We build and service shaft couplings between large motors or turbines and the pumps and compressors they drive.
We need a disc pack for them: the replaceable flexing element that is bolted between the two coupling flanges.

1. Volume: 200 packs a year.
2. Torque: 35 kN m continuous, in either direction, without backlash.
3. Misalignment: 0.2 degrees each way, together with 1.2 mm of axial travel each way, for one pack.
4. Duty: continuous running at up to 3,000 rpm, with no planned replacement.
5. Bolts: eight fitted bolts, 45 degrees apart, on a circle of 283 ±0.025 mm. Alternate bolts belong to the driving and the driven flange. Their ground bodies are 25.4 mm h6, and each is tightened to about 250 kN. The pack's bores are to be H7.
6. Room at the bolts: 55 mm in diameter round each bolt, at both flanges. Each flange has openings for the ends of the other flange's bolts.
7. Room for the pack: a hub of 190 mm diameter passes through the middle, the guard allows 390 mm over everything, and the flanges can be set for a pack up to 32 mm thick.
8. Mass: at most 5 kg, since it hangs on the shaft ends.
9. Environment: damp machine rooms. The pack gets no lubrication in service.
10. Delivery: one unit that stays together in handling, with nothing loose to sort on site.
11. Cost: works cost of at most EUR 900 a pack, and at most EUR 10,000 for dedicated tooling.
12. Maker: a general power-transmission works with turning, milling, gear cutting, grinding, welding, presses and sheet cutting. Castings, forgings, mouldings, heat treatment, coatings and stock metal come from regular suppliers.

The designer's answer:

**What the pack has to survive**

1. I rate the pack above the brief: 40.7 kN m, 0.25 degrees and 1.5 mm of travel. Four bolts drive and four are driven, so each takes 40,700 / 0.1414 m / 4 = 72 kN along the bolt circle.

2. Tilt reverses the bending once a turn. At 3,000 rpm that soon passes any finite fatigue life, so reversing stress must stay low. Tilt moves a bolt 141.4 × tan 0.25° = 0.62 mm out of plane.

**One ring of thin sheets**

3. The flexing element is a closed ring. Each driving bolt pulls the driven bolt behind it through one link, and reversing the drive uses the other four links. Separate links would overlap at every bolt. At the same width, pre-stretch and stress they need 8.8 mm each for 35 kN m, so with end rings of 8.5 mm the pack is 2 × 8.8 + 17 = 34.6 mm thick, over the 32 mm allowed.

4. The ring is split into sheets. The free length between clamping seats is 108.2 - 44 = 64.2 mm, and bending stress is 3 × E × thickness × offset / length². One 8.8 mm plate at 1.2 mm of travel would see 3 × 190,000 × 8.8 × 1.2 / 64.2² = 1,460 MPa. A 0.6 mm sheet sees about 125 MPa at 1.5 mm, and about 50 MPa at full tilt, while nothing pulls on it. Pull crowds the bending toward the seats: at the 250 MPa of a working link it is √(3 × 190,000 × 250) × offset / (64.2 - 9.6), or about 330 and 135 MPa.

5. I use 17 sheets of 0.6 mm, a 10.2 mm stack. Sheets of 1.0 mm raise the bending stress by two thirds without pull, and by about an eighth in a working link. Sheets of 0.4 mm need 26 cuts a pack and buckle at less than half the stress.

6. The sheets are hard-rolled 301 stainless spring steel. Carbon spring steel would need an oil film between sheets in a damp room, and the pack runs dry.

**Taking metal off between the bolts**

7. Eight scallops of 65 mm radius leave links 36.5 mm wide at the waist. A plain ring is simpler to cut, but its section through a bolt hole is still only 38 mm wide, so it can't be much thinner. At 10.2 mm it adds about 1.3 kg and reaches 5.8 kg. Cut down to 15 sheets, the fewest for 35 kN m at the same stress, it still weighs about 5.3 kg.

8. The 217 mm opening clears the hub and leaves 18.6 mm of metal inside each hole. The 350 mm outside diameter leaves 19.3 mm beyond it.

**Keeping the slack links from buckling**

9. Torque adds 72 / (2 × cos 22.5°) = 39 kN to four links and takes as much from the others. Over 36.5 × 10.2 mm that is 105 MPa. A sheet clamped at both ends buckles at π² × 190,000 × 0.6² / (3 × 64.2²) = 55 MPa. On a circle of exactly 283 mm, the slack links would see 90 MPa of compression at the brief's 35 kN m, and buckle.

10. The pack's bolt circle is therefore 282.75 mm, and the bolts stretch the ring onto 283. Play takes about 0.05 mm of the difference. Even stretching gives 0.20 / 282.75 × 190,000 = 134 MPa. Clamped ends raise this and yielding bolts lower it; I estimate 145 MPa, within 105 to 230. At the rating that leaves about 250 MPa in the working links and 40 MPa in the slack ones.

**Clamping without notching, and staying in one piece**

11. Sheets threaded straight onto the coupling bolts would arrive loose. Instead, eight headed bushings pass through the stack, and a washer is pressed onto each barrel. The barrel is 28.54 mm, in sheet holes of 28.56 and washer bores of 28.5, so it slips through the sheets and grips the washer by 0.04 mm.

12. Heads and washers are 47 mm across, inside the 55 mm allowed, and 8.5 mm high. Their flat seats are 44 mm across. Beyond the seat a 6 mm radius falls away, so the flexing sheet does not bend over a sharp edge.

13. The barrel ends 0.8 mm below the washer's outer face. The stack may vary by ±0.5 mm with the rolled gauge, so at least 0.3 mm remains and the bolt always clamps the sheets, not the barrel.

14. The barrel wall is only 1.6 mm, so the pressed washer squeezes the bore by about 0.03 mm. A bore widened beforehand to make up for this would end at up to 25.44 mm under the lightest press fit, against 25.421 for H7. The bore is therefore straight: ground to 25.38 ±0.01 mm, and honed to 25.41 after the washers are pressed on.

15. Both pieces are 17-4 PH stainless steel, bought hardened (H1025) so that no fit moves after turning. 42CrMo4 is cheaper, but in a damp room it would rely on an oil film that nobody renews. The smallest seat, on the bushing, is a ring from 34.5 to 44 mm: 250 kN / 584 mm² = 430 MPa.

**Making 200 a year**

16. Sheets: a blanking die this large would not fit the tooling budget, and sheared edges would start fatigue cracks in the scallops. The sheets are laser-cut with 0.3 mm of stock on every edge. A pack's sheets are then machined together under a steel cover: holes bored and opening milled first, outline second. They are brushed and passivated. The outline is all true arcs. One lobe corner stays sharp, where the cut starts and ends; the other 15 have a 4 mm radius.

17. Bushings: turned from bar, with bore, barrel and seat in one chucking so that they run true. The head is faced in a second, and the bore is ground, with stock left for honing. Turning asks for a relief at the barrel's root, and the press fit for a lead-in at its end.

18. Washers: turned from the same bar, with seat, radius and bore in one chucking, then faced to height and bore-ground. One bar size for both serves the cost aim.

19. Bought in: sheet, heat-treated bar, and passivating as a service. Bolts and nuts belong to the coupling.

**Order of assembly**

- Clean the sheets, count a stack and measure it under load.
- Stand eight bushings, head down, on the pins of a jig. The pins' bullet noses stand above the barrels. The pins are 25.3 mm thick, as the washers close the bores to as little as 25.33 mm and would otherwise lock the pack on the jig.
- Lower the sheets one at a time, sharp corners in line.
- Clamp the stack flat.
- Press on the washers, radiused side and larger lead-in toward the sheets.
- Lift the pack off the pins and cover the sheets. Hone the bores to H7 with an expanding hone on a milling machine, then wash and dry the pack.
- Gauge bores, bolt circle and height, and pack flat.

**Check against the brief**

- Volume, 200 a year: met. Four packs a week take 68 sheets, 32 bushings and 32 washers, by processes which need no large die.
- Torque, 35 kN m both ways: to be tested. At my rating and the tightest fits I estimate 395 MPa mean in a working link, and 505 at its edge. At the loosest fits the slack links reach 28 MPa of compression, against 55 for buckling.
- No backlash: to be tested at the loosest fits.
- Misalignment, 0.2 degrees with 1.2 mm: to be tested. With worst fits, full torque, tilt and travel I estimate 760 MPa, against a yield strength near 1,000.
- Continuous running at 3,000 rpm: to be tested for fatigue and for fretting between the dry sheets. About 135 MPa reverses in the working links; the fatigue margin at the tightest fits must be worked out first.
- Bolt pattern: not shown yet. Stretching 282.75 onto 283 puts about 2 × 145 MPa × 372 mm² × sin 22.5° = 41 kN sideways on each bolt as it is drawn in, and about twice that at the tightest fits. The pulling force and the lead taper this needs must be worked out, and the buyer asked whether the bolts have such a taper.
- Bolt load, 250 kN: to be tested, with 430 MPa on the smallest seat.
- H7 bores: met, by honing after the washers are pressed on. The ground bore is at most 25.39 mm and the washer only closes it, so the hone finds metal along the whole bore before it reaches 25.40 to 25.421.
- Room at each bolt, 55 mm: met, 47.
- Hub, 190 mm: met, opening 217.
- Guard, 390 mm: met, 350.
- Thickness, 32 mm: met, 27.2, or 27.7 with the thickest stack.
- Mass, 5 kg: met, 4.48, or about 4.6 with the thickest stack.
- Damp, no lubrication: to be tested. Sheets, bushings and washers are all stainless, so none relies on an oil film. Before release, pressing trials must show that the washers' fit doesn't gall. The sheets' dry running is still to be tested.
- One unit: met, held by eight press fits of 0.04 mm.
- Works cost and tooling: not costed. Laser cutting, stack machining and a shared bar serve them. The stainless bar and the honing add to the works cost. Both sums must be drawn up before release, against EUR 900 a pack and EUR 10,000 for tooling.

**Trade-offs I accept**

- The stretch depends on bolt circles held to ±0.025 mm on pack and flanges, and the bolts must be drawn in against it. The drawing-in is not accepted yet, but open as noted under the bolt pattern.
- The line of pull between bolts passes 3.9 mm outside the middle of the waist, which loads the scallop's edge more than the opening's.
- A damaged pack is replaced whole.

design.py (build123d, millimetres) builds the pieces and their assembly, and ends with product, the parts list, where each made piece names the folder of its shop programs. Its other words: bodies: what moves as one, the first standing still; joins: how the copies of a body hold; joints: a tree, each at 0 in the pose drawn; holds_by: the pair that keeps a setting, or hand, or load; flexible: thin and springy; order: each copy with the way it comes from, and how far; show: about six seconds of the product at work; stands: false if it is held, hung or bolted down; mounted: what a wall, door or bench holds; bends: pressed aside as the other moves; part_of: the larger machine; yearly: how many are made in a year; spec: the ratings, loads, sizes and flows of such a product; turn: leaves its place by turning.

FILE: design.py
"""Eight-bolt scalloped disc pack: thin spring sheets trapped between headed bushings and pressed washers."""
from math import asin, degrees

from build123d import *


# Ratings
TORQUE_NM = 40700
TILT = 0.25  # degrees each way
FLOAT = 1.5  # axial travel each way

# Bolt pattern
BOLTS = 8
BOLT_D = 25.4  # ground h6 body of a 1 inch fitted bolt
FLANGE_CIRCLE = 283  # of the coupling's bolts
# The pack's circle is smaller, so the bolts stretch all links, and none buckles at the rated torque.
PRE_STRETCH = 0.25  # on the diameter, of which the fits' play takes 0.05
CIRCLE_TOLERANCE = 0.025  # each way, on pack and flanges
BOLT_CIRCLE = FLANGE_CIRCLE - PRE_STRETCH
FIRST_BOLT = 180 / BOLTS  # degrees from the scallop on +x

# Lamination
SHEET_STEEL = "stainless spring steel 301"
SHEET = 0.6
SHEETS = 17
STACK_TOLERANCE = 0.5  # each way, from the sheet's gauge as rolled
OUTER_D = 350
OPENING_D = 217
SCALLOP_R = 65
SCALLOP_CIRCLE = 420  # through the scallops' centres
CORNER_R = 4
HOLE_D = 28.56  # bored H6, a close slip fit on the barrel

# Head and washer share one form
RING_STEEL = "stainless steel 17-4 PH"
RING_D = 47
RING_H = 8.5
RIM_R = 1
SEAT_D = 44  # the flat that clamps the sheets
CROWN_R = 6  # eases the seat's edge, so that it doesn't notch the flexing sheets
CROWN_EDGE_R = 0.5
BORE_CHAMFER = 0.4

# Washer
WASHER_BORE = 28.5  # ground to IT5
WASHER_LEAD_IN = 1  # starts it on the barrel, and marks the crowned side

# Bushing
INTERFERENCE = 0.04  # in the washer; the barrel is turned to IT7
BORE_D = BOLT_D + 0.01  # the middle of H7, honed after the washer is pressed on
BARREL_SHORT = 0.8  # below the washer's face, so that the bolt clamps even the thinnest stack
LEAD_IN = 1.2
LEAD_IN_DEPTH = 0.3
UNDERCUT_DEPTH = 0.25  # in the seat, so that the lowest sheet bears fully on the barrel
UNDERCUT_WIDTH = 3
UNDERCUT_R = 0.22

BARREL_D = WASHER_BORE + INTERFERENCE
STACK = SHEETS * SHEET
HEIGHT = 2 * RING_H + STACK
BUSHING_H = HEIGHT - BARREL_SHORT
BOLT_PLACES = PolarLocations(BOLT_CIRCLE / 2, BOLTS, FIRST_BOLT).locations


def make_lamination():
    with BuildPart() as lamination:
        with BuildSketch() as outline:
            Circle(OUTER_D / 2)
            with PolarLocations(SCALLOP_CIRCLE / 2, BOLTS):
                Circle(SCALLOP_R, mode=Mode.SUBTRACT)
            # One corner stays sharp: the cut starts and ends there, and the sheets are stacked by it.
            index_corner = outline.vertices().group_by(Axis.Y)[0].sort_by(Axis.X)[0]
            fillet([v for v in outline.vertices() if v != index_corner], CORNER_R)
            Circle(OPENING_D / 2, mode=Mode.SUBTRACT)
        extrude(amount=SHEET)
        with Locations(*BOLT_PLACES):
            Hole(HOLE_D / 2)
    return lamination.part


def crowned_disc():
    """The body of a head or washer: the face for flange or nut on z = 0, the crowned seat on top."""
    with BuildPart() as disc:
        with BuildSketch(Plane.XZ) as half:
            with BuildLine():
                sweep_angle = degrees(asin((RING_D - SEAT_D) / 2 / CROWN_R))
                crown = JernArc((SEAT_D / 2, RING_H), (1, 0), CROWN_R, -sweep_angle)
                Polyline(crown @ 1, (RING_D / 2, 0), (0, 0), (0, RING_H), crown @ 0)
            make_face()
            fillet(half.vertices().sort_by_distance(crown @ 1)[0], CROWN_EDGE_R)
            fillet(half.vertices().sort_by_distance((RING_D / 2, 0))[0], RIM_R)
        revolve(axis=Axis.Z)
    return disc.part


def mouths(ring):
    """The lower and the upper edge of a ring's bore."""
    faces = ring.faces().sort_by(Axis.Z)
    return [face.inner_wires()[0].edge() for face in (faces[0], faces[-1])]


def make_bushing():
    r = BARREL_D / 2
    with BuildPart() as bushing:
        add(crowned_disc())
        with BuildSketch(Plane.XZ):
            Polygon((0, 0), (r, 0), (r, BUSHING_H - LEAD_IN), (r - LEAD_IN_DEPTH, BUSHING_H), (0, BUSHING_H), align=None)
        revolve(axis=Axis.Z)
        with BuildSketch(Plane.XZ) as undercut:
            Polygon((r, RING_H), (r, RING_H - UNDERCUT_DEPTH), (r + UNDERCUT_WIDTH, RING_H), align=None)
            fillet(undercut.vertices().sort_by(Axis.Y)[0], UNDERCUT_R)
        revolve(axis=Axis.Z, mode=Mode.SUBTRACT)
        Hole(BORE_D / 2)
        chamfer(mouths(bushing), BORE_CHAMFER)
    return bushing.part


def make_washer():
    with BuildPart() as washer:
        add(crowned_disc())
        Hole(WASHER_BORE / 2)
        chamfer(mouths(washer)[0], BORE_CHAMFER)
        chamfer(mouths(washer)[1], WASHER_LEAD_IN)
    return washer.part


if __name__ == "__main__":
    bushing, lamination, washer = make_bushing(), make_lamination(), make_washer()
    assembly = Compound(children=[
        *[place * bushing for place in BOLT_PLACES],  # Bushing
        *[Location((0, 0, RING_H + k * SHEET)) * lamination for k in range(SHEETS)],  # Lamination
        *[place * Location((0, 0, HEIGHT), (180, 0, 0)) * washer for place in BOLT_PLACES],  # Washer
    ])

bushings = [f"Bushing-{k + 1}" for k in range(BOLTS)]
washers = [f"Washer-{k + 1}" for k in range(BOLTS)]
laminations = [f"Lamination-{k + 1}" for k in range(SHEETS)]
DRIVING, DRIVEN = slice(0, None, 2), slice(1, None, 2)  # alternate bolts go to the two flanges
UP = [0, 0, 1]
BOLT_FORCE = round(TORQUE_NM * 1000 / (BOLT_CIRCLE / 2) / (BOLTS / 2))

product = {
    "name": "Disc coupling disc pack",
    "yearly": 200,
    "part_of": "disc coupling",
    "pieces": {
        "Lamination": {"folder": "lamination", "material": SHEET_STEEL, "finish": "stainless steel", "flexible": True},
        "Bushing": {"folder": "bushing", "material": RING_STEEL, "finish": "stainless steel"},
        "Washer": {"folder": "washer", "material": RING_STEEL, "finish": "stainless steel"},
    },
    # The sheets span both sets of bushings, and are counted with the driving set
    "bodies": {
        "driving": bushings[DRIVING] + washers[DRIVING] + laminations,
        "driven": bushings[DRIVEN] + washers[DRIVEN],
    },
    "joins": [[b, w, "press"] for b, w in zip(bushings, washers)],
    # Nothing pivots or slides: the shafts bend the links, which spring back flat and have no stop
    "joints": [{"name": "flex", "type": "turn-slide", "on": "driving", "moves": "driven",
                "at": [0, 0, HEIGHT / 2], "axis": UP, "about": [1, 0, 0],
                "range": {"turn": [-TILT, TILT], "slide": [-FLOAT, FLOAT]}, "holds_by": "load"}],
    # All sheets bend together; those that the driven heads and washers press on are listed
    "bends": [[laminations[0], head] for head in bushings[DRIVEN]] + [[laminations[-1], ring] for ring in washers[DRIVEN]],
    # The bushings stand on a jig's eight pins, whose bullet noses guide the sheets onto the barrels.
    "order": [
        {"put": bushings},
        *[{"put": [sheet], "from": UP, "travel": HEIGHT} for sheet in laminations],
        {"put": washers, "from": UP, "travel": HEIGHT},
    ],
    "show": [*[{"move": {"flex.turn": angle}, "seconds": 0.8} for angle in (TILT, -TILT, 0)],
             *[{"move": {"flex.slide": way}, "seconds": 1.2} for way in (FLOAT, -FLOAT, 0)]],
    "stands": False,
    "mounted": bushings[DRIVING],  # on the driving flange; the others are bolted to the driven one
    "spec": {
        "size": [None, None, HEIGHT],
        "grams": 4480,
        # The pack is stretched onto the flanges' circle, which is named on a sheet that locates the bushings
        "mates": [[laminations[0], f"PCD {FLANGE_CIRCLE}"], *[[copy, "1 inch fitted bolt"] for copy in bushings]],
        # The rated torque, as a tangential force on each driven bushing
        "loads": [{"on": copy, "newtons": BOLT_FORCE, "way": place.y_axis.direction, "at": place.position + (0, 0, HEIGHT / 2)}
                  for copy, place in zip(bushings[DRIVEN], BOLT_PLACES[DRIVEN])],
    },
}
